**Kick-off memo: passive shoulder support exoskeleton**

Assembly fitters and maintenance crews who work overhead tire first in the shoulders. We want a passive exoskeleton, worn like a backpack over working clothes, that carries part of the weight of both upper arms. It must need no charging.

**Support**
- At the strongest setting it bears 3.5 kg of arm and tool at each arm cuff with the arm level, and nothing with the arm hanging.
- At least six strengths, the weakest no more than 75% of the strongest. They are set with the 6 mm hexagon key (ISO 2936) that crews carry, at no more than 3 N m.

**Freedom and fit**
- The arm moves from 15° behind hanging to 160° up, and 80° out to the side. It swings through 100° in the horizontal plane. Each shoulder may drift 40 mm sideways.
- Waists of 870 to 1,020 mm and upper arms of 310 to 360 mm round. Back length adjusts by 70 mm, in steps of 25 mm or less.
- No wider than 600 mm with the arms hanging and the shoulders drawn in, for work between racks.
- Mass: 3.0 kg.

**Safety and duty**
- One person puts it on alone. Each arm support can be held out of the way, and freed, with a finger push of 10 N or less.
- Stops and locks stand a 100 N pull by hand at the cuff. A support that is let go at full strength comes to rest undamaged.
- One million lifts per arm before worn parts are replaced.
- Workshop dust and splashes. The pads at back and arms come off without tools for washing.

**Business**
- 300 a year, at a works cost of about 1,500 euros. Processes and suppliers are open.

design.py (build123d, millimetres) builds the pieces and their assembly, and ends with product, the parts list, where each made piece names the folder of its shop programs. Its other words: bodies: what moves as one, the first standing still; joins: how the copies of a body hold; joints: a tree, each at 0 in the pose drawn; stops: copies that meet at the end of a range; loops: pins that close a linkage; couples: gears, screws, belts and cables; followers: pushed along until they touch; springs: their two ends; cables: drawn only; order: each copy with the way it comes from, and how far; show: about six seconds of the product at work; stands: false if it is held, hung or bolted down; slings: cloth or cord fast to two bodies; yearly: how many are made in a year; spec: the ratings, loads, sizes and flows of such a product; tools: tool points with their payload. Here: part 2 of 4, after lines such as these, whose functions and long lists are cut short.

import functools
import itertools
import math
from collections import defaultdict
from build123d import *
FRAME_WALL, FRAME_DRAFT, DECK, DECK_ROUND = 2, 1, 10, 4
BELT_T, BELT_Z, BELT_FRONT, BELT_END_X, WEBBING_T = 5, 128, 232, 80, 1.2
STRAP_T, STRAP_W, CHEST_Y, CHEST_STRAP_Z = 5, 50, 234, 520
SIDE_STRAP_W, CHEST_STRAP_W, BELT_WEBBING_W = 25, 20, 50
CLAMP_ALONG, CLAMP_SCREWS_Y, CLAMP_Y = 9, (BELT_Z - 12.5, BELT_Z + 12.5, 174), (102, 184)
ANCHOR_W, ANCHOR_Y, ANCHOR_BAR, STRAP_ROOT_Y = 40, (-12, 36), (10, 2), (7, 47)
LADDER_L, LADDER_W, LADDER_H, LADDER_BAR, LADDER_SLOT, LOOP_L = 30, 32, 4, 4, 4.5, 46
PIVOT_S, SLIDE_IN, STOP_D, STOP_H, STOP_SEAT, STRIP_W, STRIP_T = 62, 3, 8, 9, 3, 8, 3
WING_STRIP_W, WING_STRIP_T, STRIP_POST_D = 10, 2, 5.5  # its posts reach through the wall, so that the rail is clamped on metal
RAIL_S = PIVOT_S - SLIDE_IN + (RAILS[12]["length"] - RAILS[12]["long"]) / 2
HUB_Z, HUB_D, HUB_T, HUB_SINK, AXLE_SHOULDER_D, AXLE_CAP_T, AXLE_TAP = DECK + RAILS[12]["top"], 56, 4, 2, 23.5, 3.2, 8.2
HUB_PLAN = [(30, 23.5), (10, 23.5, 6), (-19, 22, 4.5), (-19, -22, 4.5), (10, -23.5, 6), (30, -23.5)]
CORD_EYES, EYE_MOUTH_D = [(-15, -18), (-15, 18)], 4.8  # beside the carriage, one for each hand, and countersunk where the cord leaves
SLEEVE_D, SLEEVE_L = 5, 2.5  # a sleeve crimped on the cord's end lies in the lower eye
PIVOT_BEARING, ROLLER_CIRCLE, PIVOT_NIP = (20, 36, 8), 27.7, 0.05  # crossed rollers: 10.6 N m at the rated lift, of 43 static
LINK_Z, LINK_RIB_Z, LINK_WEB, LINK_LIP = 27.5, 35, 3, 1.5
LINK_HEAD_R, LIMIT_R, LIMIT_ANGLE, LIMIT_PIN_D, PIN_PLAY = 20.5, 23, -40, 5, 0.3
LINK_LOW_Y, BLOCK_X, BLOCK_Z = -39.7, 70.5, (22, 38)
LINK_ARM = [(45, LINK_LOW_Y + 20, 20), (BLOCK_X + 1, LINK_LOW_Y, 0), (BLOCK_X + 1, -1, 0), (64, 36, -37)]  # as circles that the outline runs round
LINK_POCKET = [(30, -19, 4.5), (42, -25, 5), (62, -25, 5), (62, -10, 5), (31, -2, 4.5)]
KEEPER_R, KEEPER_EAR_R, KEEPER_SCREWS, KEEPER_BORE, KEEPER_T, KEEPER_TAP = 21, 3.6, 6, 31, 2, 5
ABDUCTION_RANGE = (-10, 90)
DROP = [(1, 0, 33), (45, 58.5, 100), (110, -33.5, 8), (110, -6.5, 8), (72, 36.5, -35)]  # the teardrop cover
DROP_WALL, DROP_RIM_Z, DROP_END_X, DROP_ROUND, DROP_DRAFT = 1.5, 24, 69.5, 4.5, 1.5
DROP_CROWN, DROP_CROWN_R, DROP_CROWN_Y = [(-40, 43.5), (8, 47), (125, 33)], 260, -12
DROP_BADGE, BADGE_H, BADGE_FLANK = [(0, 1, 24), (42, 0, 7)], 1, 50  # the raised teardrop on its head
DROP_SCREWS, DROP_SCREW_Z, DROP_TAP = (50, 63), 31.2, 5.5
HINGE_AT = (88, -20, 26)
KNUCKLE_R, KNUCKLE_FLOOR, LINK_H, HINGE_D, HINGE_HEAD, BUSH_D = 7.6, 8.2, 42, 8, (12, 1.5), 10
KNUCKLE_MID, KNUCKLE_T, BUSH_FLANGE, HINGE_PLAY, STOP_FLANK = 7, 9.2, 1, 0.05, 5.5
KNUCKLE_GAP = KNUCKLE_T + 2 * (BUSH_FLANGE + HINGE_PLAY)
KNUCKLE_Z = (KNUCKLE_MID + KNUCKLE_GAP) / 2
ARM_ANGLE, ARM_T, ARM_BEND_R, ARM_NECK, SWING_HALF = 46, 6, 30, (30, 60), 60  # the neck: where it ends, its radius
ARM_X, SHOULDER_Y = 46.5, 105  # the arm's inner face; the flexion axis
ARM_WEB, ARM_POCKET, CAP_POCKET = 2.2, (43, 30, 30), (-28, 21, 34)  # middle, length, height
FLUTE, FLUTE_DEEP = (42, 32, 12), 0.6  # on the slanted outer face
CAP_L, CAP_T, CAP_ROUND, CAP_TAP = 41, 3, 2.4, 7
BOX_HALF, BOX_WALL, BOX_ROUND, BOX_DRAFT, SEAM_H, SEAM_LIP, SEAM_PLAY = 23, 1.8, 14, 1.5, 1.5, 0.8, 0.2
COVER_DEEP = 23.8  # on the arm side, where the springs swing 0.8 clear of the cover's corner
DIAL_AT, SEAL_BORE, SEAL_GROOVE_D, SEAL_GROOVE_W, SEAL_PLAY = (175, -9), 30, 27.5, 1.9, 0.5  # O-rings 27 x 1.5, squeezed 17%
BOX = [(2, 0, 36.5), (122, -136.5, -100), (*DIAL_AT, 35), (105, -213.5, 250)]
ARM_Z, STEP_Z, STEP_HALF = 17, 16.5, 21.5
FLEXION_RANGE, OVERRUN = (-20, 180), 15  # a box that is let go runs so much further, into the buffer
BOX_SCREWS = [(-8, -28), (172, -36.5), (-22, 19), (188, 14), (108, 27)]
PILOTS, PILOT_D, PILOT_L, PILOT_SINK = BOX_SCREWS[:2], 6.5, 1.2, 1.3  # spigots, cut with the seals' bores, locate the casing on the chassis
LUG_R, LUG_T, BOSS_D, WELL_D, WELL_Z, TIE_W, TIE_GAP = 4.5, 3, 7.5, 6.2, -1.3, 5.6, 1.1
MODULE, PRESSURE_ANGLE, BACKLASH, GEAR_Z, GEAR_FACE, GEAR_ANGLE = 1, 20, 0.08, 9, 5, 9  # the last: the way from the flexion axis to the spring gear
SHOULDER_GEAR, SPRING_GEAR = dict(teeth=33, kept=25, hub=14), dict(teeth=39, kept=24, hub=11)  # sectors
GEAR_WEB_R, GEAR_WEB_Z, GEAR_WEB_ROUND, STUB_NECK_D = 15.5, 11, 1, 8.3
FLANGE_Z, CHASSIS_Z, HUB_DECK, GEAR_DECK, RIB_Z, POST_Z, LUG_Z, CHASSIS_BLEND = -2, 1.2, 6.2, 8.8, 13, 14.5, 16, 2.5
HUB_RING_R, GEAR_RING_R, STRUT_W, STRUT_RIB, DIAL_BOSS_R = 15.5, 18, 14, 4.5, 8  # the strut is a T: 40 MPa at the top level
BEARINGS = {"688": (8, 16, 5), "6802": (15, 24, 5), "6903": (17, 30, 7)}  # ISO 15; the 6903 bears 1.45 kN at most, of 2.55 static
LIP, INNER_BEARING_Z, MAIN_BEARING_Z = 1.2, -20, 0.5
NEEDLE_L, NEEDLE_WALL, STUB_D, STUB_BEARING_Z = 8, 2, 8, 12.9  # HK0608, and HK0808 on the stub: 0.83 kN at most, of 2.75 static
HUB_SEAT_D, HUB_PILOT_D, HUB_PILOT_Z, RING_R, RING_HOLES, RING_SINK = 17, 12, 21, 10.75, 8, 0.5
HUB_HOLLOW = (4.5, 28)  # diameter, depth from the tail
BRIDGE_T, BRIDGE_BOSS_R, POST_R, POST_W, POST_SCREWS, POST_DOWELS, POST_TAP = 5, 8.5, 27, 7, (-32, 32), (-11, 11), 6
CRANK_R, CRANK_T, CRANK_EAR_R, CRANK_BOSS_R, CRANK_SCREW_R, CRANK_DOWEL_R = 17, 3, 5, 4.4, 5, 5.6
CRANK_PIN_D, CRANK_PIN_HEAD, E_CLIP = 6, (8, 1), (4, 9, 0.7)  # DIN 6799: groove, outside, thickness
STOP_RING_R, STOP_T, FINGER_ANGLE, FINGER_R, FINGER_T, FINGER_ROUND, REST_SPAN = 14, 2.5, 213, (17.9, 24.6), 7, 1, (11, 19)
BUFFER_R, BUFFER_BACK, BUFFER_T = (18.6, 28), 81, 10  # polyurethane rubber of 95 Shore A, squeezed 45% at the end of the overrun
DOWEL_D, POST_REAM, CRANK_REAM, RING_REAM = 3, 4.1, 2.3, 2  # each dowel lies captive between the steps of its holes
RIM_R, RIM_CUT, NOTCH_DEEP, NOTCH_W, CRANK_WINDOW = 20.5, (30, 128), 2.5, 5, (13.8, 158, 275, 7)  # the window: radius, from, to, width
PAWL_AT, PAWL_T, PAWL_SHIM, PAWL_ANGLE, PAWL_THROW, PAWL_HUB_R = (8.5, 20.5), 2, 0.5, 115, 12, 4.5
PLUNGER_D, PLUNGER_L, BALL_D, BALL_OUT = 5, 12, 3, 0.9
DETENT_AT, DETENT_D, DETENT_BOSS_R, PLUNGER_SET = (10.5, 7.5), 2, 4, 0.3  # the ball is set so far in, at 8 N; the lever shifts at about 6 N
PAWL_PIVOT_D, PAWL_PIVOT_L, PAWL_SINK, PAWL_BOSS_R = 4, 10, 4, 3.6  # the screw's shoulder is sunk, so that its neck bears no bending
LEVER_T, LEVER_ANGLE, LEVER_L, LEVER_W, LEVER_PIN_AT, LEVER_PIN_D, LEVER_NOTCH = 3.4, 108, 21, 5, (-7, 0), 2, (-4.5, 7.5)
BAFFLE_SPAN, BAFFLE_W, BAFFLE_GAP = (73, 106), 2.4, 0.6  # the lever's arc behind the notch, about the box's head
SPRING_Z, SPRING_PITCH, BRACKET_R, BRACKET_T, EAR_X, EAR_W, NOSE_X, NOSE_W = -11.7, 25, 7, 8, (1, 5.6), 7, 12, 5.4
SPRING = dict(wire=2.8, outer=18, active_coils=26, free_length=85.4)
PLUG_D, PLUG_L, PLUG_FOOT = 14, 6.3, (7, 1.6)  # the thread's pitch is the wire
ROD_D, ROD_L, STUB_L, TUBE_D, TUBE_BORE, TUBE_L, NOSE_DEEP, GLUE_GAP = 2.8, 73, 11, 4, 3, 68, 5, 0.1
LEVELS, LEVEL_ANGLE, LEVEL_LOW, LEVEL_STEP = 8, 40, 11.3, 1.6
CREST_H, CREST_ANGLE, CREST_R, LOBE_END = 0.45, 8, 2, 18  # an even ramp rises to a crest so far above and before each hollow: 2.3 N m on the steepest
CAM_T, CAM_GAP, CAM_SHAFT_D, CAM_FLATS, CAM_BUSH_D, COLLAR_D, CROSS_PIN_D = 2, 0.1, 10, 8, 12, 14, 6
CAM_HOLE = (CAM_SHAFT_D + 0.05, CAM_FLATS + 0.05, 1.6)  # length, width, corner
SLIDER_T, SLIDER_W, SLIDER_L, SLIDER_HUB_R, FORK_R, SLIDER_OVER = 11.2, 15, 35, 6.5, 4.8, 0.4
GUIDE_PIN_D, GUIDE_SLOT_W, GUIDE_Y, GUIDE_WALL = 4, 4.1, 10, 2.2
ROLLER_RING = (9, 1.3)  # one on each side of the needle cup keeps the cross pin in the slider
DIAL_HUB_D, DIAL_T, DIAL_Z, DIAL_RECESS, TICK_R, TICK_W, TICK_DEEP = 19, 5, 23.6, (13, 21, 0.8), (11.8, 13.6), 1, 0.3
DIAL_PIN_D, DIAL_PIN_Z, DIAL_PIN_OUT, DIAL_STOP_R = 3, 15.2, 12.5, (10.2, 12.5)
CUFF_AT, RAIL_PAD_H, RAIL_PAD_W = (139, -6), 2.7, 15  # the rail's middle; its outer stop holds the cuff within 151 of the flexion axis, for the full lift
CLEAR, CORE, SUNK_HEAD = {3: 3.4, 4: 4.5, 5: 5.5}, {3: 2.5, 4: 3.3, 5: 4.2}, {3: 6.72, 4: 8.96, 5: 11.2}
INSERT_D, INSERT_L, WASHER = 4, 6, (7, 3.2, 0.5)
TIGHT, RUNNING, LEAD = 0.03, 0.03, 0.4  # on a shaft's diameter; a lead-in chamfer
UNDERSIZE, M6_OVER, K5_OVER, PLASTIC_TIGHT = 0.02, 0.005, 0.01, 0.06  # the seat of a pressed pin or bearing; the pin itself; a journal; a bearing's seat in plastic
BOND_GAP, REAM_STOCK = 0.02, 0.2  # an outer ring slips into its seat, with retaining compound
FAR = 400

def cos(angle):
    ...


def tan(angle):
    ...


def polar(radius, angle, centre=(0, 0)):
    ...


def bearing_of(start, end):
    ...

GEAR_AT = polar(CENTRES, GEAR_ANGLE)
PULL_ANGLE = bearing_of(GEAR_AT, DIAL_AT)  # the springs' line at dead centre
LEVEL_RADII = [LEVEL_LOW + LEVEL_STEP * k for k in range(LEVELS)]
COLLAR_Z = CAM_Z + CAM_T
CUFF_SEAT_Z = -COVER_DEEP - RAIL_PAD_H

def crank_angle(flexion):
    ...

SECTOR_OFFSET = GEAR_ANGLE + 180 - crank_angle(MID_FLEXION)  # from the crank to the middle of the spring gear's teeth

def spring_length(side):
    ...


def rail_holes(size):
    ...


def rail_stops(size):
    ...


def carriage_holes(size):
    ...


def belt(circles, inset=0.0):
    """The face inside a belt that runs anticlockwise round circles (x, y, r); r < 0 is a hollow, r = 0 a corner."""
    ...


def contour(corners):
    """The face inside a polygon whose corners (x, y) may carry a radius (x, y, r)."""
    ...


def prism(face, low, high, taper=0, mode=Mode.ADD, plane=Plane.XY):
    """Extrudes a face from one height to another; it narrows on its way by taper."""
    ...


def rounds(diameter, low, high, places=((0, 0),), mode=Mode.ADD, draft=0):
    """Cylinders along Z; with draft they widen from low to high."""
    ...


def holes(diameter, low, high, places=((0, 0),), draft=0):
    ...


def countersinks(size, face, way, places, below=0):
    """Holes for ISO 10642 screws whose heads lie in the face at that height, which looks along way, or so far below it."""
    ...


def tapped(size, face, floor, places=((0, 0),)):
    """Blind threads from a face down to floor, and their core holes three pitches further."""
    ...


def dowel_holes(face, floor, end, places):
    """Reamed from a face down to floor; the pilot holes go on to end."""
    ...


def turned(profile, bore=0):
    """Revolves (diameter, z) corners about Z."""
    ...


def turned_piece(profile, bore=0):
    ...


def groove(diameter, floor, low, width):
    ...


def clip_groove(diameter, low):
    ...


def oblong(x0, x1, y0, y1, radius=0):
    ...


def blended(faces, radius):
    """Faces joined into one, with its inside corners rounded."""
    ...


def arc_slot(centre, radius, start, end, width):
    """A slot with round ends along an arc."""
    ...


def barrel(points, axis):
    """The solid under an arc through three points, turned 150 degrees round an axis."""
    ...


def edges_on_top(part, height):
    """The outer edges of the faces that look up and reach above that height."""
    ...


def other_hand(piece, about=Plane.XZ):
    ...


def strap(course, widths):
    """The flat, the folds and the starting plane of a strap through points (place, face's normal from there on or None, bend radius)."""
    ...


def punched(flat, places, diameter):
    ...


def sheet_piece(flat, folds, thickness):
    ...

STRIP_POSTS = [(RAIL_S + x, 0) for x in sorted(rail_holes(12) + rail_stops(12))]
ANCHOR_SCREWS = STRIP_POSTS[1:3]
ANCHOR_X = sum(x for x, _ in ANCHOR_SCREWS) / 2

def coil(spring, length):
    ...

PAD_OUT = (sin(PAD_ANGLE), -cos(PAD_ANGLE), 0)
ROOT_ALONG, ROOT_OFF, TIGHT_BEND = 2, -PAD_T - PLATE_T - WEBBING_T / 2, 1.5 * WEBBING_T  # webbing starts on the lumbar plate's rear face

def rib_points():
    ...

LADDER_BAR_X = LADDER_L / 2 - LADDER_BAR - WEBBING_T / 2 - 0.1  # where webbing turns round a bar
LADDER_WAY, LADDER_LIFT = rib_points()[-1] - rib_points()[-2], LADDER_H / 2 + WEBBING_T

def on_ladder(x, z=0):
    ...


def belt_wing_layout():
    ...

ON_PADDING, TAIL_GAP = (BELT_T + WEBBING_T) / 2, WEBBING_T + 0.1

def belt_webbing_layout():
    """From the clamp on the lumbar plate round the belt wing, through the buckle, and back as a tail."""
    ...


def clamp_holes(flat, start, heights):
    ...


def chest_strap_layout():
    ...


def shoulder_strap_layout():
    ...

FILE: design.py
def side_strap_layout(side):
    """From the clamp on the lumbar plate round the ribs, through the ladder lock, and back as a loose tail."""
    tail = {1: [((200, 92, 292), None, 5), ((174, 58, 270), None, 5), ((172, 50, 212), None, 0)], -1: [(on_ladder(-66, 7), None, 0)]}[side]
    start, *ribs, _ = rib_points()
    flat, folds, start = strap([(start, PAD_OUT, 0), *((at, None, 25) for at in ribs), (on_ladder(-LADDER_BAR_X, -LADDER_LIFT), None, TIGHT_BEND), (on_ladder(-LADDER_BAR_X, LADDER_LIFT), None, TIGHT_BEND),
                                (on_ladder(-34, LADDER_LIFT), None, 6), *tail], SIDE_STRAP_W)
    return clamp_holes(flat, start, CLAMP_SCREWS_Y[2:]), folds, start


def make_belt_wing():
    return sheet_piece(*belt_wing_layout()[:2], BELT_T)


def make_shoulder_strap_right():
    return sheet_piece(*shoulder_strap_layout()[:2], STRAP_T)


def make_shoulder_strap_left():
    return other_hand(make_shoulder_strap_right())


def make_side_strap_right():
    return sheet_piece(*side_strap_layout(1)[:2], WEBBING_T)


def make_side_strap_left():
    return other_hand(sheet_piece(*side_strap_layout(-1)[:2], WEBBING_T))


def make_belt_webbing():
    return sheet_piece(*belt_webbing_layout()[:2], WEBBING_T)


def make_chest_strap():
    return sheet_piece(*chest_strap_layout()[:2], WEBBING_T)


def lock_loop_layout():
    """Webbing doubled round the ladder lock's bar; its legs are sewn to both faces of the shoulder strap."""
    ends = [((LOOP_L, 0, -ON_PADDING), (0, 0, 1), 0), ((LOOP_L, 0, ON_PADDING), None, 0)]
    return strap([ends[0], *(((0, 0, way * ON_PADDING), None, TIGHT_BEND) for way in (-1, 1)), ends[1]], SIDE_STRAP_W)


def make_lock_loop():
    return sheet_piece(*lock_loop_layout()[:2], WEBBING_T)


ANCHOR_HOLES = [(x - ANCHOR_X, y) for x, y in ANCHOR_SCREWS]


def strap_anchor_flat():
    return punched(oblong(-ANCHOR_W / 2, ANCHOR_W / 2, *ANCHOR_Y, 1), ANCHOR_HOLES, CLEAR[3])


def make_strap_anchor():
    return sheet_piece(strap_anchor_flat(), [], WEBBING_T)


def strap_clamp_flat():
    return punched(oblong(-ANCHOR_W / 2, ANCHOR_W / 2, -ANCHOR_BAR[0] / 2, ANCHOR_BAR[0] / 2, 3), ANCHOR_HOLES, CLEAR[3])


def make_strap_clamp():
    return sheet_piece(strap_clamp_flat(), [], ANCHOR_BAR[1])


def make_belt_clamp():
    """X is the height on the back."""
    with BuildPart() as clamp:
        prism(oblong(*CLAMP_Y, -STRIP_W / 2, STRIP_W / 2), -STRIP_T / 2, STRIP_T / 2)
        holes(3, -STRIP_T, STRIP_T, [(y, 0) for y in CLAMP_SCREWS_Y])
    return clamp.part


# ---- Shoulder slide and cuff slide
RAIL_STOP = [(STOP_D, 0), (STOP_D, STOP_H - LEAD), (STOP_D - 2 * LEAD, STOP_H)]
SCREW_SINK_D, STOP_SINK_D = 6, 5.8


def make_rail_stop():
    with BuildPart() as stop:
        turned(RAIL_STOP, CLEAR[3])
        holes(STOP_SINK_D, STOP_SEAT, STOP_H)
    return stop.part


def strip_length(size):
    return 2 * rail_stops(size)[1] + STRIP_W


def make_wing_nut_strip():
    half, posts = strip_length(12) / 2, [(x - RAIL_S, y) for x, y in STRIP_POSTS]
    with BuildPart() as strip:
        prism(oblong(-half, half, -WING_STRIP_W / 2, WING_STRIP_W / 2, 1), 0, WING_STRIP_T)
        rounds(STRIP_POST_D, WING_STRIP_T, DECK, posts)
        holes(3, 0, DECK, posts)
    return strip.part


def make_cuff_nut_strip():
    with BuildPart() as strip:
        Box(strip_length(9), STRIP_W, STRIP_T)
        holes(3, -STRIP_T, STRIP_T, [(x, 0) for x in rail_holes(9) + rail_stops(9)])
    return strip.part


# ---- Abduction pivot, in wing coordinates about its axis
HUB_TOP, SEAT_Z = HUB_Z + HUB_T, LINK_Z + LINK_LIP
PIVOT_TOP = SEAT_Z + PIVOT_BEARING[2]
LINK_BACK_Z, PIVOT_D, PIVOT_SEAT = PIVOT_TOP - PIVOT_NIP, PIVOT_BEARING[0] - K5_OVER, PIVOT_BEARING[1] + BOND_GAP  # both rings slip into place, and are clamped from the side
ABDUCTION_HUB = [(HUB_D, HUB_Z), (HUB_D, HUB_TOP), (AXLE_SHOULDER_D, HUB_TOP), (AXLE_SHOULDER_D, SEAT_Z), (PIVOT_D, SEAT_Z), (PIVOT_D, LINK_BACK_Z - LEAD), (PIVOT_D - 2 * LEAD, LINK_BACK_Z)]
AXLE_CAP = [(AXLE_SHOULDER_D, 0), (AXLE_SHOULDER_D, 1.2), (AXLE_SHOULDER_D - 8, AXLE_CAP_T)]
KEEPERS = [polar(KEEPER_R, LIMIT_ANGLE + 360 * (k + 0.5) / KEEPER_SCREWS) for k in range(KEEPER_SCREWS)]
LIMITS = [LIMIT_ANGLE + end for end in ABDUCTION_RANGE]


def make_abduction_hub():
    with BuildPart() as hub:
        turned(ABDUCTION_HUB)
        prism(contour(HUB_PLAN), HUB_Z, PIVOT_TOP, mode=Mode.INTERSECT)
        tapped(5, LINK_BACK_Z, LINK_BACK_Z - AXLE_TAP)
        holes(CLEAR[3], HUB_Z, HUB_TOP, carriage_holes(12) + CORD_EYES)
        holes(SCREW_SINK_D, HUB_TOP - HUB_SINK, SEAT_Z, carriage_holes(12))
        holes(SLEEVE_D + 0.2, HUB_TOP - SLEEVE_L, HUB_TOP, CORD_EYES)
        holes(CLEAR[3], HUB_Z + (EYE_MOUTH_D - CLEAR[3]) / 2, HUB_Z, CORD_EYES, draft=45)
        prism(stop_slot((0, 0), LIMIT_R, *LIMITS, LIMIT_PIN_D), HUB_Z, HUB_TOP, mode=Mode.SUBTRACT)
    return hub.part


def make_axle_cap():
    with BuildPart() as cap:
        turned(AXLE_CAP)
        countersinks(5, AXLE_CAP_T, 1, [(0, 0)])
    return cap.part


def keeper_outline():
    return belt([(*at, KEEPER_EAR_R) for at in KEEPERS])


def make_bearing_keeper():
    with BuildPart() as keeper:
        prism(keeper_outline(), -KEEPER_T / 2, KEEPER_T / 2)
        holes(KEEPER_BORE, -KEEPER_T, KEEPER_T)
        holes(CLEAR[3], -KEEPER_T, KEEPER_T, KEEPERS)
    return keeper.part


def stop_arc(radius, start, end):
    """The middle line of a slot whose ends a pin meets at those angles."""
    short = math.degrees(PIN_PLAY / 2 / radius)
    return start + short, end - short


def stop_slot(centre, radius, start, end, pin):
    return arc_slot(centre, radius, *stop_arc(radius, start, end), pin + PIN_PLAY)


def under_link(x, y):
    """The plane of a cover screw, with Z pointing down."""
    return Plane((x, y, DROP_SCREW_Z), x_dir=(1, 0, 0), z_dir=(0, -1, 0))


def make_inner_link_right():
    x, y, z = HINGE_AT
    with BuildPart() as link:
        head, arm = keeper_outline(), belt([(0, 0, LINK_HEAD_R), *LINK_ARM])
        prism(blended([head, arm], 4), LINK_Z, LINK_RIB_Z)
        prism(belt([(*polar(LIMIT_R, LIMIT_ANGLE), LIMIT_PIN_D - 1), *((*at, KEEPER_EAR_R) for at in KEEPERS)]), LINK_RIB_Z, LINK_BACK_Z)
        prism(belt(LINK_POCKET), LINK_Z + LINK_WEB, LINK_RIB_Z, mode=Mode.SUBTRACT)
        prism(belt([(BLOCK_X, BLOCK_Z[0], 0), (x, z, KNUCKLE_R), (BLOCK_X, BLOCK_Z[1], 0)]), -y - LINK_H / 2, -y + LINK_H / 2, plane=Plane.XZ)
        for middle in (y - KNUCKLE_Z, y + KNUCKLE_Z):
            prism(oblong(x - KNUCKLE_FLOOR, FAR, middle - KNUCKLE_GAP / 2, middle + KNUCKLE_GAP / 2), 0, FAR, mode=Mode.SUBTRACT)
        with Locations(Plane.XZ):
            holes(HINGE_D, -FAR, FAR, [(x, z)])
        holes(KEEPER_BORE, LINK_Z, SEAT_Z)
        holes(PIVOT_SEAT, SEAT_Z, LINK_BACK_Z)
        holes(PIVOT_SEAT, LINK_BACK_Z - 0.3, LINK_BACK_Z, draft=45)
        holes(LIMIT_PIN_D - UNDERSIZE, LINK_Z, LINK_BACK_Z, [polar(LIMIT_R, LIMIT_ANGLE)])
        tapped(3, LINK_BACK_Z, LINK_BACK_Z - KEEPER_TAP, KEEPERS)
        with Locations(*[under_link(at, LINK_LOW_Y) for at in DROP_SCREWS]):
            tapped(3, 0, -DROP_TAP)
    return link.part


def make_inner_link_left():
    return other_hand(make_inner_link_right())


@functools.cache
def drop_body(inset):
    """The joint cover as one solid that runs on past its rim and its open end, less inset all round."""
    axis = Axis((0, DROP_CROWN_Y, DROP_CROWN[1][1] - DROP_CROWN_R), (1, 0, 0))
    crown = lambda rise: barrel([(x, DROP_CROWN_Y, z + rise - inset) for x, z in DROP_CROWN], axis)
    with BuildPart() as badge:
        foot = DROP_CROWN[1][1] - 5
        prism(belt(DROP_BADGE, inset - 3 * tan(BADGE_FLANK)), foot - inset / 2, foot + 7, BADGE_FLANK)
        add(crown(BADGE_H), mode=Mode.INTERSECT)
        add(crown(-1), mode=Mode.SUBTRACT)
    with BuildPart() as drop:
        prism(belt(DROP, inset - 2 * tan(DROP_DRAFT)), DROP_RIM_Z - 2, DROP_RIM_Z + 26, DROP_DRAFT)
        add(crown(0), mode=Mode.INTERSECT)
        fillet(edges_on_top(drop.part, DROP_RIM_Z), DROP_ROUND - inset)
        add(badge.part)
    return drop.part


@functools.cache
def joint_cover_moulding():
    with BuildPart() as cover:
        add(drop_body(0))
        add(drop_body(DROP_WALL), mode=Mode.SUBTRACT)
        prism(oblong(-FAR, DROP_END_X, -FAR, FAR), DROP_RIM_Z, DROP_RIM_Z + 30, DROP_DRAFT, Mode.INTERSECT)
    return cover.part


DROP_LOW_Y = DROP[1][1] - DROP[1][2] + (DROP_SCREW_Z - 3 - DROP_RIM_Z) * tan(DROP_DRAFT)  # under the screws' heads


def make_joint_cover_right():
    with BuildPart() as cover:
        add(joint_cover_moulding())
        with Locations(*[under_link(at, DROP_LOW_Y) for at in DROP_SCREWS]):
            holes(CLEAR[3], -3, 1)
    return cover.part


def make_joint_cover_left():
    return other_hand(make_joint_cover_right())


# ---- Swing hinge and outer link
PIN_END_Z = -LINK_H / 2 - 2.1
HINGE_PIN = [(d - 2 * RUNNING * (d == HINGE_D), z) for d, z in [(HINGE_D - 2 * LEAD, PIN_END_Z), (HINGE_D, PIN_END_Z + LEAD), *clip_groove(HINGE_D, -LINK_H / 2 - 1), (HINGE_D, LINK_H / 2),
                                                            (HINGE_HEAD[0], LINK_H / 2), (HINGE_HEAD[0], LINK_H / 2 + 0.7), (HINGE_HEAD[0] - 1.6, LINK_H / 2 + HINGE_HEAD[1])]]
ARM_FACE = Plane((ARM_X + ARM_T, SHOULDER_Y, 0), x_dir=(0, 1, 0), z_dir=(1, 0, 0))  # the outer face at the flexion axis
ARM_SLANT = Plane((*polar(ARM_T / 2, ARM_ANGLE + 90), 0), x_dir=(*polar(1, ARM_ANGLE), 0), z_dir=(*polar(1, ARM_ANGLE + 90), 0))  # the slanted inner face
FLUTE_ENDS = [(FLUTE[0] + way * (FLUTE[1] - FLUTE[2]) / 2, 0) for way in (-1, 1)]
RING = [polar(RING_R, 360 * k / RING_HOLES) for k in range(RING_HOLES)]  # a dowel and seven screws


def make_hinge_pin():
    return turned_piece(HINGE_PIN)


def arm_plan():
    """The outer link from above: the knuckle with its stop flanks, the neck, the bend and the arm."""
    def knuckle_side(way):
        corner = polar(KNUCKLE_FLOOR, ARM_ANGLE + way * (180 - SWING_HALF))
        neck = polar(ARM_T / 2 + ARM_NECK[1], ARM_ANGLE + way * 90, polar(ARM_NECK[0], ARM_ANGLE))
        return [(*corner, 0), (*polar(STOP_FLANK, ARM_ANGLE + way * (90 - SWING_HALF), corner), 0), (*neck, -ARM_NECK[1])]

    middle, end = ARM_X + ARM_T / 2, SHOULDER_Y + LINK_H
    bend = (middle - ARM_BEND_R, middle * tan(ARM_ANGLE) + ARM_BEND_R * tan(45 - ARM_ANGLE / 2))
    return belt([(0, 0, KNUCKLE_R), *knuckle_side(-1), (*bend, ARM_BEND_R + ARM_T / 2), (ARM_X + ARM_T, end, 0), (ARM_X, end, 0), (*bend, ARM_T / 2 - ARM_BEND_R), *knuckle_side(1)[::-1]])


def pocket_face(pocket, play=0):
    middle, length, height = pocket
    return oblong(middle - length / 2 + play, middle + length / 2 - play, play - height / 2, height / 2 - play, 4.5 - play)


def make_outer_link():
    with BuildPart() as link:
        prism(arm_plan(), -LINK_H / 2, LINK_H / 2)
        prism(belt([(0, 0, LINK_H / 2), (-FAR, LINK_H / 2, 0), (-FAR, -LINK_H / 2, 0)]), -FAR, FAR, mode=Mode.INTERSECT, plane=ARM_FACE)
        inner, outer = KNUCKLE_Z - KNUCKLE_T / 2, KNUCKLE_Z + KNUCKLE_T / 2
        for low, high in ((-LINK_H, -outer), (-inner, inner), (outer, LINK_H)):
            prism(oblong(-LINK_H, KNUCKLE_FLOOR, -LINK_H, LINK_H).rotate(Axis.Z, ARM_ANGLE), low, high, mode=Mode.SUBTRACT)
        holes(BUSH_D, -LINK_H, LINK_H)
        prism(pocket_face(ARM_POCKET), 1, ARM_WEB - ARM_T, mode=Mode.SUBTRACT, plane=ARM_SLANT)
        prism(pocket_face(CAP_POCKET), 1, ARM_WEB - ARM_T, mode=Mode.SUBTRACT, plane=ARM_FACE)
        prism(belt([(*end, FLUTE[2] / 2) for end in FLUTE_ENDS]), FLUTE_DEEP - ARM_T, -ARM_T - 2, mode=Mode.SUBTRACT, plane=ARM_SLANT)
        with Locations(ARM_FACE):
            holes(HUB_PILOT_D, -ARM_T, 0)
            holes(DOWEL_D, -ARM_T, 0, RING[:1])
            countersinks(3, 0, 1, RING[1:], RING_SINK)
    return link.part


def make_hub_cap():
    with BuildPart() as cap:
        prism(belt([(0, 0, LINK_H / 2), (6 - CAP_L, LINK_H / 2 - 6, 6), (6 - CAP_L, 6 - LINK_H / 2, 6)]), 0, CAP_T)
        fillet(cap.edges().group_by(Axis.Z)[-1], CAP_ROUND)
        prism(pocket_face(CAP_POCKET, 0.3), 0, -1.5)
        prism(pocket_face(CAP_POCKET, 2), -1.5, 1, mode=Mode.SUBTRACT)
        rounds(HUB_PILOT_D - 0.5, HUB_PILOT_Z - ARM_Z - ARM_T, 0)
        countersinks(4, CAP_T, 1, [(0, 0)])
    return cap.part


# ---- Shells of the torque box
def link_sweep(grow):
    """What the outer link passes over."""
    half, first, last = STEP_HALF + grow, -90 - FLEXION_RANGE[0], 270 - FLEXION_RANGE[1] - OVERRUN
    corner, reach = polar(half / cos((first + 180 - last) / 2), (first + last) / 2), 4 * BOX_HALF
    return contour([polar(reach, first, corner), (*corner, 12 - grow), polar(reach, last, corner), (-reach, reach), (-reach, -reach)])


@functools.cache
def box_half(depth, inset):
    """Half of the box as one solid above the seam, less inset all round."""
    with BuildPart() as half:
        prism(belt(BOX, inset), 0, depth - inset, BOX_DRAFT)
        fillet(half.edges().group_by(Axis.Z)[-1], BOX_ROUND - inset)
    return half.part


@functools.cache
def casing_body(inset):
    with BuildPart() as body:
        add(box_half(BOX_HALF, inset))
        prism(link_sweep(inset + 10 * tan(BOX_DRAFT)), STEP_Z - inset + 10, STEP_Z - inset, BOX_DRAFT, Mode.SUBTRACT)
    return body.part


@functools.cache
def cover_body(inset):
    """The cover with its rail pad; the pad's hollow takes the nut strip."""
    (x, y), half = CUFF_AT, strip_length(9) / 2
    with BuildPart() as body:
        add(box_half(COVER_DEEP, inset).mirror(Plane.XY))
        if inset < BOX_WALL:
            prism(oblong(x - half - 4 + inset, x + half + 4 - inset, y - RAIL_PAD_W / 2 + inset, y + RAIL_PAD_W / 2 - inset, 4 - inset), BOX_WALL - COVER_DEEP - 1, CUFF_SEAT_Z + inset, 12)
        else:
            prism(oblong(x - half - 0.3, x + half + 0.3, y - STRIP_W / 2 - 0.3, y + STRIP_W / 2 + 0.3), BOX_WALL - COVER_DEEP + 1, CUFF_SEAT_Z + BOX_WALL, BOX_DRAFT)
    return body.part


BOSS_Z, HUB_SEAL_Z, DIAL_SEAL_Z = CHASSIS_Z + LUG_T, STEP_Z - BOX_WALL, BOX_HALF - BOX_WALL
CRANK_TOP = CHASSIS_Z - PAWL_SHIM
PAWL_Z = CRANK_TOP - PAWL_T


def box_bosses(diameter, low, high):
    """A boss that comes near the wall is joined to it."""
    wall = belt(BOX, BOX_WALL).outer_wire()
    rounds(diameter, low, high, BOX_SCREWS, draft=1)
    for at in BOX_SCREWS:
        near = tuple(wall.closest_points((*at, 0))[0])[:2]
        if math.dist(at, near) < diameter / 2 + TIE_GAP:
            prism(belt([(*at, TIE_W / 2), (*near, TIE_W / 2)]), low, high, -1)


def casing(stock=0):
    """With stock left in the seals' bores and round the spigots."""
    with BuildPart() as bosses:
        box_bosses(BOSS_D, BOSS_Z, BOX_HALF)
        add(casing_body(BOX_WALL / 2), mode=Mode.INTERSECT)
    with BuildPart() as shell:
        add(casing_body(0))
        add(casing_body(BOX_WALL), mode=Mode.SUBTRACT)
        prism(belt(BOX, SEAM_LIP), 0, SEAM_H + SEAM_PLAY, BOX_DRAFT, Mode.SUBTRACT)
        add(bosses.part)
        rounds(PILOT_D - RUNNING + stock, BOSS_Z - PILOT_L, BOSS_Z, PILOTS, draft=2 * stock)
        holes(INSERT_D, BOSS_Z - PILOT_L, BOSS_Z + INSERT_L + 1, BOX_SCREWS)
        for x, y in BOX_SCREWS:
            holes(INSERT_D - 0.8, (STEP_Z if x < STEP_HALF else BOX_HALF - 2) - BOX_WALL - 1, BOSS_Z, [(x, y)], draft=1)
        holes(SEAL_BORE - stock, POST_Z, BOX_HALF, [(0, 0), DIAL_AT])
        for place, face in (((0, 0), HUB_SEAL_Z), (DIAL_AT, DIAL_SEAL_Z)):
            holes(SEAL_BORE - stock, face + 0.4 + stock / 2 / tan(30), face, [place], draft=30)
        index = [polar(SEAL_BORE / 2 + 1.5, PULL_ANGLE, DIAL_AT), *(polar(SEAL_BORE / 2 + 5, PULL_ANGLE + way * 4.5, DIAL_AT) for way in (-1, 1))]
        prism(contour(index), BOX_HALF - 0.4, BOX_HALF, mode=Mode.SUBTRACT)  # the dial's pointer
    return shell.part


def make_casing_right():
    return casing()

def make_casing_left():
    return other_hand(make_casing_right())


def lever_notch():
    with BuildPart() as notch:
        prism(oblong(*LEVER_NOTCH, BOX[0][2] - 6, BOX[0][2] + 3), SEAM_H + 0.5, PAWL_Z - LEVER_T - 0.4, 3)
    return notch.part


TAIL_SEAT = BEARINGS["688"][1] - PLASTIC_TIGHT


def box_cover(seat):
    _, inner_bore, wide = BEARINGS["688"]
    with BuildPart() as wells:
        box_bosses(2 * LUG_R, CHASSIS_Z, -COVER_DEEP)
        add(cover_body(BOX_WALL / 2).fuse(Solid.extrude(belt(BOX, BOX_WALL - SEAM_LIP / 2), (0, 0, CHASSIS_Z))), mode=Mode.INTERSECT)
    with BuildPart() as cover:
        add(cover_body(0))
        prism(belt(BOX, SEAM_LIP + SEAM_PLAY), 0, SEAM_H)
        prism(belt(BOX, BOX_WALL), 0, SEAM_H, mode=Mode.SUBTRACT)
        add([cover_body(BOX_WALL), lever_notch()], mode=Mode.SUBTRACT)
        add(wells.part)
        holes(WELL_D, WELL_Z, -COVER_DEEP - 1, BOX_SCREWS, draft=1)
        holes(CLEAR[3], WELL_Z, CHASSIS_Z, BOX_SCREWS)
        rounds(inner_bore + 3.6, INNER_BEARING_Z + wide, 1 - COVER_DEEP, draft=1)
        holes(seat, INNER_BEARING_Z, INNER_BEARING_Z + wide)
        holes(inner_bore - 2 * LIP, BOX_WALL - COVER_DEEP, INNER_BEARING_Z)
        holes(CLEAR[3], CUFF_SEAT_Z, CUFF_SEAT_Z + BOX_WALL, [(CUFF_AT[0] + x, CUFF_AT[1]) for x in rail_holes(9) + rail_stops(9)])
    return cover.part


def make_box_cover_right():
    return box_cover(TAIL_SEAT)


def make_box_cover_left():
    return other_hand(make_box_cover_right())


# ---- Chassis and gears
def from_gear(radius, angle=0):
    return polar(radius, PULL_ANGLE + angle, GEAR_AT)


def from_dial(radius, angle=0):
    return polar(radius, PULL_ANGLE + angle, DIAL_AT)


def beside_pull(radius, aside=GUIDE_Y):
    return polar(aside, PULL_ANGLE + 90, from_dial(radius))


DETENT = (PAWL_AT[0] + DETENT_AT[0], PAWL_AT[1] + DETENT_AT[1])
MAIN_BEARING_TOP, GEAR_BEARING_TOP, GEAR_TOP = MAIN_BEARING_Z + BEARINGS["6802"][2], CHASSIS_Z + BEARINGS["6903"][2], GEAR_Z + GEAR_FACE
CAM_SWING, SLIDER_TRAVEL = LEVEL_ANGLE * (LEVELS - 1), (LEVEL_RADII[0], LEVEL_RADII[-1] + SLIDER_OVER)
FINGER_CORNERS = [(FINGER_R[1] - FINGER_ROUND, way * (FINGER_T / 2 - FINGER_ROUND), FINGER_ROUND) for way in (-1, 1)]


def finger_angle(flexion):
    """Where the stop arm's finger points in the box."""
    return 90 - flexion + FINGER_ANGLE


def stop_rest():
    """The corners of the face on which the stop arm's back lands, with the box swung fully back."""
    corner = FINGER_CORNERS[1][:2]
    normal = finger_angle(FLEXION_RANGE[0]) + bearing_of((0, 0), corner) + math.degrees(math.acos((STOP_RING_R - FINGER_ROUND) / math.hypot(*corner)))
    return [(*polar(along, normal - 90, polar(STOP_RING_R + 1.5, normal)), 1.5) for along in REST_SPAN]


def buffer_wall():
    """The block that backs the buffer, and holds the pawl's screw and the plunger."""
    inner, outer = ((*polar(1, BUFFER_BACK - 90, polar(radius, BUFFER_BACK)), 1) for radius in (BUFFER_R[0] + 0.6, BUFFER_R[1] - 0.5))
    return [inner, (*PAWL_AT, PAWL_BOSS_R), (*DETENT, DETENT_BOSS_R), outer]


def dial_stop():
    """The lug that the dial's pin meets at the first and the last level."""
    flank = lambda radius, way: polar(DIAL_PIN_D / 2, PULL_ANGLE + way * (CAM_SWING / 2 + 90), from_dial(radius, way * CAM_SWING / 2))
    inner, outer = DIAL_STOP_R
    return contour([flank(inner, 1), flank(outer, 1), from_dial(outer + 2, 180), flank(outer, -1), flank(inner, -1), (*from_dial(inner / cos(32), 180), inner)])


def make_chassis_right():
    post = arc_slot(GEAR_AT, POST_R, PULL_ANGLE + POST_SCREWS[0], PULL_ANGLE + POST_SCREWS[1], POST_W)
    post_ends = [(*from_gear(POST_R, angle), POST_W / 2) for angle in POST_SCREWS]
    hub, dial, wall, rest = (0, 0, HUB_RING_R), (*DIAL_AT, DIAL_BOSS_R), buffer_wall(), stop_rest()
    under_stop = (*from_dial(DIAL_STOP_R[0], 180), DIAL_BOSS_R - 0.9)
    guide_ends = [(*beside_pull(radius), GUIDE_PIN_D / 2 + GUIDE_WALL) for radius in SLIDER_TRAVEL]
    ribs = [post, belt([(*from_gear(POST_R), STRUT_RIB / 2), (*from_dial(DIAL_STOP_R[1] + 16, 180), STRUT_RIB / 2)]), belt([(*from_dial(DIAL_STOP_R[1] + 20, 180), STRUT_RIB / 2 - 0.5), under_stop, dial, under_stop])]
    gear_deck = [belt([*rest, *post_ends, (*GEAR_AT, GEAR_RING_R)])]
    hub_deck = [belt([hub, (*GEAR_AT, GEAR_RING_R), *wall[2:]])]
    shelf = (*polar(sum(BUFFER_R) / 2, finger_angle(FLEXION_RANGE[1]) - 16), 3)
    buffer_seat = contour([(*polar(HUB_RING_R + 0.5, BUFFER_BACK), CHASSIS_BLEND), polar(FAR, BUFFER_BACK), polar(FAR, 135), polar(HUB_RING_R + 2, 135)])
    *screws, (x, y) = BOX_SCREWS
    lugs = [belt([(*at, LUG_R), (*root, LUG_R)]) for at, root in zip(screws, (polar(10, 235), DIAL_AT, polar(12, 140), beside_pull(SLIDER_TRAVEL[0])))]
    lugs += [belt([(x - LUG_R, -2, 0), (x + LUG_R, -2, 0), (x, y, LUG_R)])]
    lugs += [belt([hub, wall[3], shelf]), belt([dial, *guide_ends[::-1]])]
    flange = [belt([(*from_gear(POST_R + 3), STRUT_W / 2), dial]), belt([dial, *guide_ends[::-1]])]
    with BuildPart() as chassis:
        prism(blended(ribs + gear_deck + hub_deck + lugs, CHASSIS_BLEND), CHASSIS_Z, BOSS_Z)
        prism(belt(BOX, BOX_WALL + 0.4), CHASSIS_Z, BOSS_Z, mode=Mode.INTERSECT)
        prism(blended(flange, CHASSIS_BLEND), FLANGE_Z, CHASSIS_Z)
        prism(blended(ribs + gear_deck + hub_deck, CHASSIS_BLEND), BOSS_Z, HUB_DECK)
        prism(buffer_seat, BOSS_Z, HUB_DECK, mode=Mode.SUBTRACT)
        prism(blended(ribs + gear_deck, CHASSIS_BLEND), HUB_DECK, GEAR_DECK)
        prism(blended(ribs, CHASSIS_BLEND), GEAR_DECK, RIB_Z)
        prism(post, RIB_Z, POST_Z)
        prism(belt(wall), HUB_DECK, POST_Z)
        prism(dial_stop(), RIB_Z, LUG_Z)
        for size, at, top in (("6802", (0, 0), MAIN_BEARING_TOP), ("6903", GEAR_AT, GEAR_BEARING_TOP)):
            holes(BEARINGS[size][1] + BOND_GAP, CHASSIS_Z, top, [at])
            holes(BEARINGS[size][1] + BOND_GAP, CHASSIS_Z + 0.3, CHASSIS_Z, [at], draft=45)
            holes(BEARINGS[size][1] - 2 * LIP, top, GEAR_DECK, [at])
        holes(CAM_BUSH_D, FLANGE_Z, RIB_Z, [DIAL_AT])
        prism(belt([(*beside_pull(radius), GUIDE_SLOT_W / 2) for radius in SLIDER_TRAVEL]), FLANGE_Z, BOSS_Z, mode=Mode.SUBTRACT)
        holes(CLEAR[3], CHASSIS_Z, BOSS_Z, BOX_SCREWS)
        holes(PILOT_D, BOSS_Z - PILOT_SINK, BOSS_Z, PILOTS)
        holes(3, CHASSIS_Z, POST_Z, [PAWL_AT])
        holes(PLUNGER_D, CHASSIS_Z, POST_Z, [DETENT])
        holes(PAWL_PIVOT_D, CHASSIS_Z, CHASSIS_Z + PAWL_SINK, [PAWL_AT])
        dowel_holes(POST_Z, POST_Z - POST_REAM, CHASSIS_Z + LUG_T, [from_gear(POST_R, angle) for angle in POST_DOWELS])
        tapped(3, POST_Z, POST_Z - POST_TAP, [from_gear(POST_R, angle) for angle in POST_SCREWS])
    return chassis.part


def make_chassis_left():
    return other_hand(make_chassis_right())


STUB_TOP, STUB_SEAT = STUB_BEARING_Z + NEEDLE_L, STUB_D + 2 * NEEDLE_WALL - UNDERSIZE


def make_bearing_bridge():
    screws, dowels = ([polar(POST_R, angle) for angle in angles] for angles in (POST_SCREWS, POST_DOWELS))
    with BuildPart() as bridge:
        prism(belt([(0, 0, BRIDGE_BOSS_R), *((*at, POST_W / 2 + 1) for at in (screws[0], *dowels, screws[1]))]), POST_Z, POST_Z + BRIDGE_T)
        rounds(2 * BRIDGE_BOSS_R, STUB_BEARING_Z, STUB_TOP)
        holes(STUB_SEAT, STUB_BEARING_Z, STUB_TOP)
        holes(STUB_SEAT, STUB_TOP - 0.3, STUB_TOP, draft=45)
        dowel_holes(POST_Z, POST_Z + POST_REAM, POST_Z + BRIDGE_T, dowels)
        countersinks(3, POST_Z + BRIDGE_T, 1, screws)
    return bridge.part


FLANGE_D, JOURNAL_D, TAIL_D = SEAL_BORE - SEAL_PLAY, BEARINGS["6802"][0] + K5_OVER, BEARINGS["688"][0] - K5_OVER  # the tail slips in, so that the cover comes off by hand
TAIL_TOP, STOP_Z = INNER_BEARING_Z + BEARINGS["688"][2], GEAR_Z - STOP_T
MAIN_HUB = [(TAIL_D - 2 * LEAD, INNER_BEARING_Z), (TAIL_D, INNER_BEARING_Z + LEAD), (TAIL_D, TAIL_TOP), (TAIL_D + 2, TAIL_TOP), (TAIL_D + 2, MAIN_BEARING_Z - 5),
            (JOURNAL_D, MAIN_BEARING_Z - 2.5), *clip_groove(JOURNAL_D, MAIN_BEARING_Z - 1.1), (JOURNAL_D, MAIN_BEARING_TOP), (HUB_SEAT_D - 2 * LEAD, MAIN_BEARING_TOP), (HUB_SEAT_D - RUNNING, MAIN_BEARING_TOP + LEAD),
            (HUB_SEAT_D - RUNNING, GEAR_TOP), (FLANGE_D, GEAR_TOP), *groove(FLANGE_D, SEAL_GROOVE_D, HUB_SEAL_Z, SEAL_GROOVE_W), (FLANGE_D, ARM_Z), (HUB_PILOT_D - RUNNING, ARM_Z),
            (HUB_PILOT_D - RUNNING, HUB_PILOT_Z - LEAD), (HUB_PILOT_D - 2 * LEAD, HUB_PILOT_Z)]


def make_main_hub():
    with BuildPart() as hub:
        turned(MAIN_HUB)
        tapped(4, HUB_PILOT_Z, HUB_PILOT_Z - CAP_TAP)
        holes(HUB_HOLLOW[0], INNER_BEARING_Z, INNER_BEARING_Z + HUB_HOLLOW[1])
        holes(DOWEL_D, GEAR_TOP, ARM_Z, RING[:1])
        holes(CLEAR[3], GEAR_TOP, ARM_Z, RING[1:])
    return hub.part


def make_stop_arm_right():
    """The ring screws' nut. Its finger takes the stops' blows straight to the link, past the teeth."""
    throat = (STOP_RING_R + 2, -FINGER_T / 2 - 2.5, -2.5)
    with BuildPart() as arm:
        prism(belt([(0, 0, STOP_RING_R), throat, *FINGER_CORNERS]).rotate(Axis.Z, FINGER_ANGLE), STOP_Z, GEAR_Z)
        prism(oblong(*FINGER_R, -FINGER_T / 2, FINGER_T / 2, FINGER_ROUND).rotate(Axis.Z, FINGER_ANGLE), GEAR_Z, GEAR_TOP)
        holes(HUB_SEAT_D, STOP_Z, GEAR_Z)
        dowel_holes(GEAR_Z, GEAR_Z - RING_REAM, STOP_Z, RING[:1])
        holes(3, STOP_Z, GEAR_Z, RING[1:])
    return arm.part


def make_stop_arm_left():
    return other_hand(make_stop_arm_right())


def buffer_flat():
    """From the finger's face at full lift to the wall."""
    angle = finger_angle(FLEXION_RANGE[1])
    front = [polar(FINGER_T / 2, angle - 90, polar(radius, angle)) for radius in BUFFER_R]
    return contour([(*at, 0.5) for at in (*(polar(radius, BUFFER_BACK) for radius in BUFFER_R), *front[::-1])])


def make_buffer():
    with BuildPart() as buffer:
        prism(buffer_flat(), -BUFFER_T / 2, BUFFER_T / 2)
    return buffer.part


def sector_outline(gear):
    """What is left of the blank: the hub and the wedge that carries the teeth, about +X."""
    half, tip = 180 * gear["kept"] / gear["teeth"], MODULE * gear["teeth"]
    aside = math.degrees(math.asin(1.6 / (gear["hub"] + 1.6)))
    corner = lambda way: (*polar(gear["hub"] + 1.6, way * (half + aside)), -1.6)
    hub = Edge.make_three_point_arc(*(polar(gear["hub"], angle) for angle in (half + aside, 180, -half - aside)))
    edges = [hub, Edge.make_three_point_arc(*(polar(tip, angle) for angle in (-half, 0, half)))]
    for way in (-1, 1):
        foot = polar((gear["hub"] + 1.6) * cos(aside), way * half)
        middle = polar(1.6, way * (half + aside / 2 + 225), corner(way))
        edges += [Edge.make_line(foot, polar(tip, way * half)), Edge.make_three_point_arc(foot, middle, polar(gear["hub"], way * (half + aside)))]
    return Face(Wire(edges))


def sector(gear):
    """Involute teeth on the sector, evenly on both sides of +X."""
    teeth, pitch = gear["teeth"], MODULE * gear["teeth"] / 2
    base, root, tip = pitch * cos(PRESSURE_ANGLE), pitch - 1.25 * MODULE, pitch + MODULE
    involute = lambda r: math.degrees(math.sqrt(max(r * r / base / base - 1, 0)) - math.acos(min(base / r, 1)))
    half = lambda r: 90 / teeth - math.degrees(BACKLASH / 2 / pitch) + involute(pitch) - involute(r)
    foot, edges = root + 0.35 * MODULE, []
    for k in range(teeth):
        at = (k - (gear["kept"] - 1) / 2) * 360 / teeth
        for way in (-1, 1):
            edges.append(Edge.make_line(polar(root, at + way * (half(foot) + math.degrees(0.25 * MODULE / root))), polar(foot, at + way * half(foot))))
            edges.append(Edge.make_three_point_arc(*(polar(r, at + way * half(r)) for r in (foot, pitch, tip))))
        start = half(foot) + math.degrees(0.25 * MODULE / root)
        edges.append(Edge.make_three_point_arc(*(polar(tip, at + way * half(tip)) for way in (-1, 0, 1))))
        edges.append(Edge.make_line(polar(root, at + start), polar(root, at + 360 / teeth - start)))
    prism(Face(Wire(edges)), GEAR_Z, GEAR_TOP)
    prism(sector_outline(gear), GEAR_Z, GEAR_TOP, mode=Mode.INTERSECT)


def make_shoulder_gear():
    with BuildPart() as gear:
        sector(SHOULDER_GEAR)
        holes(HUB_SEAT_D, GEAR_Z, GEAR_TOP)
        holes(DOWEL_D, GEAR_Z, GEAR_TOP, RING[:1])
        holes(RING_CLEAR, GEAR_Z, GEAR_TOP, RING[1:])
    return gear.part


AXLE_D, RACE_D, RING_CLEAR = BEARINGS["6903"][0] + K5_OVER, STUB_D - 0.01, 3.2
GEAR_SHAFT = [(AXLE_D - 2 * LEAD, CRANK_TOP), (AXLE_D, CRANK_TOP + LEAD), (AXLE_D, GEAR_BEARING_TOP), (AXLE_D + 2.6, GEAR_BEARING_TOP), (AXLE_D + 2.6, GEAR_WEB_Z), (STUB_NECK_D, GEAR_WEB_Z),
              (STUB_NECK_D, GEAR_TOP), (RACE_D, GEAR_TOP), (RACE_D, STUB_TOP - LEAD), (RACE_D - 2 * LEAD, STUB_TOP)]
GEAR_TAP_Z, GEAR_REAM_Z = 7, 6.6


def crank_screws(turn=0):
    return [polar(CRANK_SCREW_R, turn + angle) for angle in (90, 270)]


def crank_dowels(turn=0):
    return [polar(CRANK_DOWEL_R, turn + angle) for angle in (0, 180)]


def make_spring_gear():
    with BuildPart() as gear:
        sector(SPRING_GEAR)
        revolve(Plane.XZ * oblong(STUB_NECK_D / 2, GEAR_WEB_R, GEAR_WEB_Z, STUB_TOP, GEAR_WEB_ROUND), Axis.Z, mode=Mode.SUBTRACT)
        turned(GEAR_SHAFT)
        tapped(4, CRANK_TOP, GEAR_TAP_Z, crank_screws())
        dowel_holes(CRANK_TOP, GEAR_REAM_Z, GEAR_REAM_Z + 1, crank_dowels())
    return gear.part


# ---- Crank and lock. X points at the crank pin
CRANK_Z, BRACKET_TOP = CRANK_TOP - CRANK_T, SPRING_Z + BRACKET_T / 2
CRANK_BOSS_Z, CLIP_Z, CRANK_HEAD_Z = BRACKET_TOP + CAM_GAP, BRACKET_TOP - BRACKET_T - CAM_GAP - E_CLIP[2] - 0.1, CRANK_TOP - CRANK_PIN_HEAD[1] - 0.1
CRANK_RACE_D, CRANK_SEAT_D = CRANK_PIN_D - 0.01, CRANK_PIN_D - 0.01 - UNDERSIZE
CRANK_PIN = [(CRANK_PIN_D - 2 * LEAD, CLIP_Z - 1.6), (CRANK_RACE_D, CLIP_Z - 1.6 + LEAD), *groove(CRANK_RACE_D, E_CLIP[0], CLIP_Z, E_CLIP[2] + 0.1), (CRANK_RACE_D, CRANK_HEAD_Z),
             (CRANK_PIN_HEAD[0], CRANK_HEAD_Z), (CRANK_PIN_HEAD[0], CRANK_HEAD_Z + CRANK_PIN_HEAD[1])]
NOTCH_ANGLE = PAWL_ANGLE - crank_angle(FLEXION_RANGE[0])


def make_crank_right():
    """A disc: the pawl rides on its rim, and enters the notch when the box is swung fully back."""
    cut_ends = [(*polar(RIM_R - 2.99, angle), 3) for angle in RIM_CUT]
    notch = contour([(RIM_R + 2, -NOTCH_W / 2), (RIM_R + 2, NOTCH_W / 2), (RIM_R - NOTCH_DEEP, NOTCH_W / 2, 1.1), (RIM_R - NOTCH_DEEP, -NOTCH_W / 2, 1.1)])
    with BuildPart() as crank:
        prism(blended([belt([(0, 0, RIM_R), *cut_ends]), belt([(0, 0, CRANK_EAR_R), (CRANK_R, 0, CRANK_EAR_R)])], 1.5), CRANK_Z, CRANK_TOP)
        rounds(2 * CRANK_BOSS_R, CRANK_BOSS_Z, CRANK_Z, [(CRANK_R, 0)])
        prism(notch.rotate(Axis.Z, NOTCH_ANGLE), CRANK_Z, CRANK_TOP, mode=Mode.SUBTRACT)
        prism(arc_slot((0, 0), *CRANK_WINDOW), CRANK_Z, CRANK_TOP, mode=Mode.SUBTRACT)
        holes(CRANK_SEAT_D, CRANK_BOSS_Z, CRANK_TOP, [(CRANK_R, 0)])
        holes(CRANK_PIN_HEAD[0] + 0.2, CRANK_HEAD_Z, CRANK_TOP, [(CRANK_R, 0)])
        dowel_holes(CRANK_TOP, CRANK_TOP - CRANK_REAM, CRANK_Z, crank_dowels(SECTOR_OFFSET))
        countersinks(4, CRANK_Z, -1, crank_screws(SECTOR_OFFSET))
    return crank.part


def make_crank_left():
    return other_hand(make_crank_right())


def make_crank_pin():
    return turned_piece(CRANK_PIN)


DETENT_HOLES = [polar(math.hypot(*DETENT_AT), bearing_of((0, 0), DETENT_AT) - turn) for turn in (PAWL_THROW, 0)]  # released, locked
PAWL_BORE = PAWL_PIVOT_D + 0.05


def pawl_flat():
    """About its pivot, as it stands when locked."""
    nose = lambda radius: polar(radius, PAWL_ANGLE, (GEAR_AT[0] - PAWL_AT[0], GEAR_AT[1] - PAWL_AT[1]))
    elbow = (*nose(RIM_R + 2.9), 2.2)
    return blended([belt([(0, 0, PAWL_HUB_R), elbow, (*DETENT_HOLES[1], 2.6), (*LEVER_PIN_AT, 2.5)]), belt([elbow, (*nose(RIM_R - NOTCH_DEEP + 1.5), 1.5)])], 0.5)


def make_pawl():
    with BuildPart() as pawl:
        prism(pawl_flat(), -PAWL_T / 2, PAWL_T / 2)
        holes(PAWL_BORE, -PAWL_T, PAWL_T)
        holes(LEVER_PIN_D, -PAWL_T, PAWL_T, [LEVER_PIN_AT])
        holes(DETENT_D, -PAWL_T, PAWL_T, DETENT_HOLES)
    return pawl.part


def make_lock_lever():
    baffle = arc_slot((BOX[0][0] - PAWL_AT[0], -PAWL_AT[1]), BOX[0][2] - BOX_WALL - BAFFLE_GAP - BAFFLE_W / 2, *BAFFLE_SPAN, BAFFLE_W)
    limbs = [belt([(0, 0, PAWL_HUB_R), (*LEVER_PIN_AT, 2.8)]), belt([(0, 0, LEVER_W / 2), (*polar(LEVER_L, LEVER_ANGLE), LEVER_W / 2)]), baffle]
    with BuildPart() as lever:
        prism(blended(limbs, 1.1), -LEVER_T / 2, LEVER_T / 2)
        holes(PAWL_PIVOT_D + 0.2, -LEVER_T, LEVER_T)
        holes(LEVER_PIN_D + 0.2, -LEVER_T, LEVER_T, [LEVER_PIN_AT])
    return lever.part


# ---- Springs and level setting
NOSE_FACE, NEEDLE_SEAT = Plane.YZ.offset(NOSE_X), CRANK_PIN_D + 2 * NEEDLE_WALL - UNDERSIZE
PLUGS = [(way * SPRING_PITCH / 2, 0) for way in (-1, 1)]  # on a bracket's YZ plane
PLUG = [(PLUG_FOOT[0], -PLUG_FOOT[1]), (PLUG_FOOT[0], 0), (PLUG_D, 0), (PLUG_D, PLUG_L - 1.5), (PLUG_D - 3, PLUG_L)]


def make_spring_bracket():
    (back, front), end = EAR_X, (SPRING_PITCH + EAR_W) / 2
    ears, nose = oblong(back, front, -end, end, 0.5), oblong(0, NOSE_X, -NOSE_W / 2, NOSE_W / 2)
    with BuildPart() as bracket:
        prism(blended([Face(Wire.make_circle(BRACKET_R)), ears, nose], 1.55), -BRACKET_T / 2, BRACKET_T / 2)
        holes(NEEDLE_SEAT, -BRACKET_T, BRACKET_T)
        with Locations(Plane.YZ):
            holes(CLEAR[3], 0, NOSE_X, PLUGS)
        with Locations(NOSE_FACE):
            holes(ROD_D + GLUE_GAP, -NOSE_DEEP, 0)
    return bracket.part


def make_spring_plug():
    # The spring's end coils lie in the thread, which is left at its major diameter
    return turned_piece(PLUG, 3)


def make_guide_rod():
    return turned_piece([(ROD_D, 0), (ROD_D, ROD_L)])


def make_guide_stub():
    return turned_piece([(ROD_D, 0), (ROD_D, STUB_L)])


def make_guide_tube():
    return turned_piece([(TUBE_D, 0), (TUBE_D, TUBE_L)], TUBE_BORE)


def make_spring_right():
    return coil(SPRING, spring_length(1))


def make_spring_left():
    return coil(SPRING, spring_length(-1))


FORK_GAP, FORK_DEEP = BRACKET_T + 2 * CAM_GAP, BRACKET_R + 3


def make_slider():
    """The cross pin rolls on the cams, in a needle bearing; the cam shaft and the guide pin keep the slider in line."""
    slot = [(SLIDER_L - radius, 0) for radius in SLIDER_TRAVEL]
    body = [(0, 0, FORK_R), (*slot[1], SLIDER_W / 2), (*slot[0], SLIDER_W / 2), (SLIDER_L, 0, SLIDER_HUB_R)]
    with BuildPart() as slider:
        prism(belt([*body, (SLIDER_L, GUIDE_Y, GUIDE_PIN_D), (SLIDER_L - 13, SLIDER_W / 2 + 5, -5), body[1]]), -SLIDER_T / 2, SLIDER_T / 2)
        prism(oblong(-FAR, FORK_DEEP, -SLIDER_W, SLIDER_W), -FORK_GAP / 2, FORK_GAP / 2, mode=Mode.SUBTRACT)
        prism(belt([(*end, CAM_SHAFT_D / 2 + 0.03) for end in slot]), -SLIDER_T, SLIDER_T, mode=Mode.SUBTRACT)
        holes(CRANK_SEAT_D, -SLIDER_T, SLIDER_T)
        holes(NEEDLE_SEAT, -SLIDER_T, SLIDER_T, [(SLIDER_L, 0)])
        holes(GUIDE_PIN_D - UNDERSIZE, -SLIDER_T, SLIDER_T, [(SLIDER_L, GUIDE_Y)])
    return slider.part


FORK_PIN = [(CRANK_PIN_D - LEAD, 0.1 - SLIDER_T / 2), (CRANK_RACE_D, 0.3 - SLIDER_T / 2), (CRANK_RACE_D, SLIDER_T / 2 - 0.3), (CRANK_PIN_D - LEAD, SLIDER_T / 2 - 0.1)]


def make_fork_pin():
    return turned_piece(FORK_PIN)


ROLLER_RING_BORE, ROLLER_RING_TURNED = CROSS_PIN_D - UNDERSIZE, [(ROLLER_RING[0], way * ROLLER_RING[1] / 2) for way in (-1, 1)]


def make_roller_ring():
    return turned_piece(ROLLER_RING_TURNED, ROLLER_RING_BORE)


def level_angle(level):
    """Where a level's hollow and tick lie on the cam and the dial."""
    return CAM_SWING / 2 - LEVEL_ANGLE * (level - 1)


def level_cam_flat(stock=0):
    """With stock left in the hole for the broach."""
    hollows = [(radius, level_angle(level)) for level, radius in enumerate(LEVEL_RADII, 1)]
    crests = [(radius + CREST_H, angle + CREST_ANGLE) for radius, angle in hollows]
    first, last = (crests[0][0], hollows[0][1] + 2 * LOBE_END), (hollows[-1][0] + 2 * CREST_H, hollows[-1][1] - LOBE_END)
    ramp = lambda a, b: Edge.make_three_point_arc(polar(*a), polar((a[0] + b[0]) / 2, (a[1] + b[1]) / 2), polar(*b))
    ramps = [ramp(a, b) for a, b in zip([first, *hollows], [*crests, last])]
    drops = [Edge.make_line(polar(*a), polar(*b)) for a, b in zip([*crests, last], [*hollows, first])]
    outline = Face(Wire(ramps + drops).offset_2d(-(CROSS_PIN_D + M6_OVER) / 2))  # inside the path of the pin's middle
    sharp = [corner for corner in outline.vertices() if sum(outline.is_inside(polar(0.1, 2 * k + 0.3, tuple(corner))) for k in range(180)) < 88]
    length, width, corner = CAM_HOLE
    return (outline.fillet_2d(CREST_R, sharp) - oblong(stock - length / 2, length / 2 - stock, stock - width / 2, width / 2 - stock, corner)).face()


def make_level_cam():
    with BuildPart() as cam:
        prism(level_cam_flat(), -CAM_T / 2, CAM_T / 2)
    return cam.part


CAM_FOOT_Z, SHAFT_D, FLATS = 2 * SPRING_Z - COLLAR_Z, CAM_SHAFT_D - 2 * RUNNING, CAM_FLATS - 2 * RUNNING
CAM_SHAFT = [(FLATS - 0.4, CAM_FOOT_Z - 1.6), (FLATS, CAM_FOOT_Z - 1.4), (FLATS, CAM_FOOT_Z - 0.9), *clip_groove(8, CAM_FOOT_Z - 0.9)[1:3], (SHAFT_D, CAM_FOOT_Z), (SHAFT_D, COLLAR_Z), (COLLAR_D, COLLAR_Z),
             (COLLAR_D, FLANGE_Z - CAM_GAP), (SHAFT_D, FLANGE_Z - CAM_GAP), (SHAFT_D, DIAL_Z - LEAD), (SHAFT_D - 2 * LEAD, DIAL_Z)]
DIAL_FOOT_Z = RIB_Z + CAM_GAP
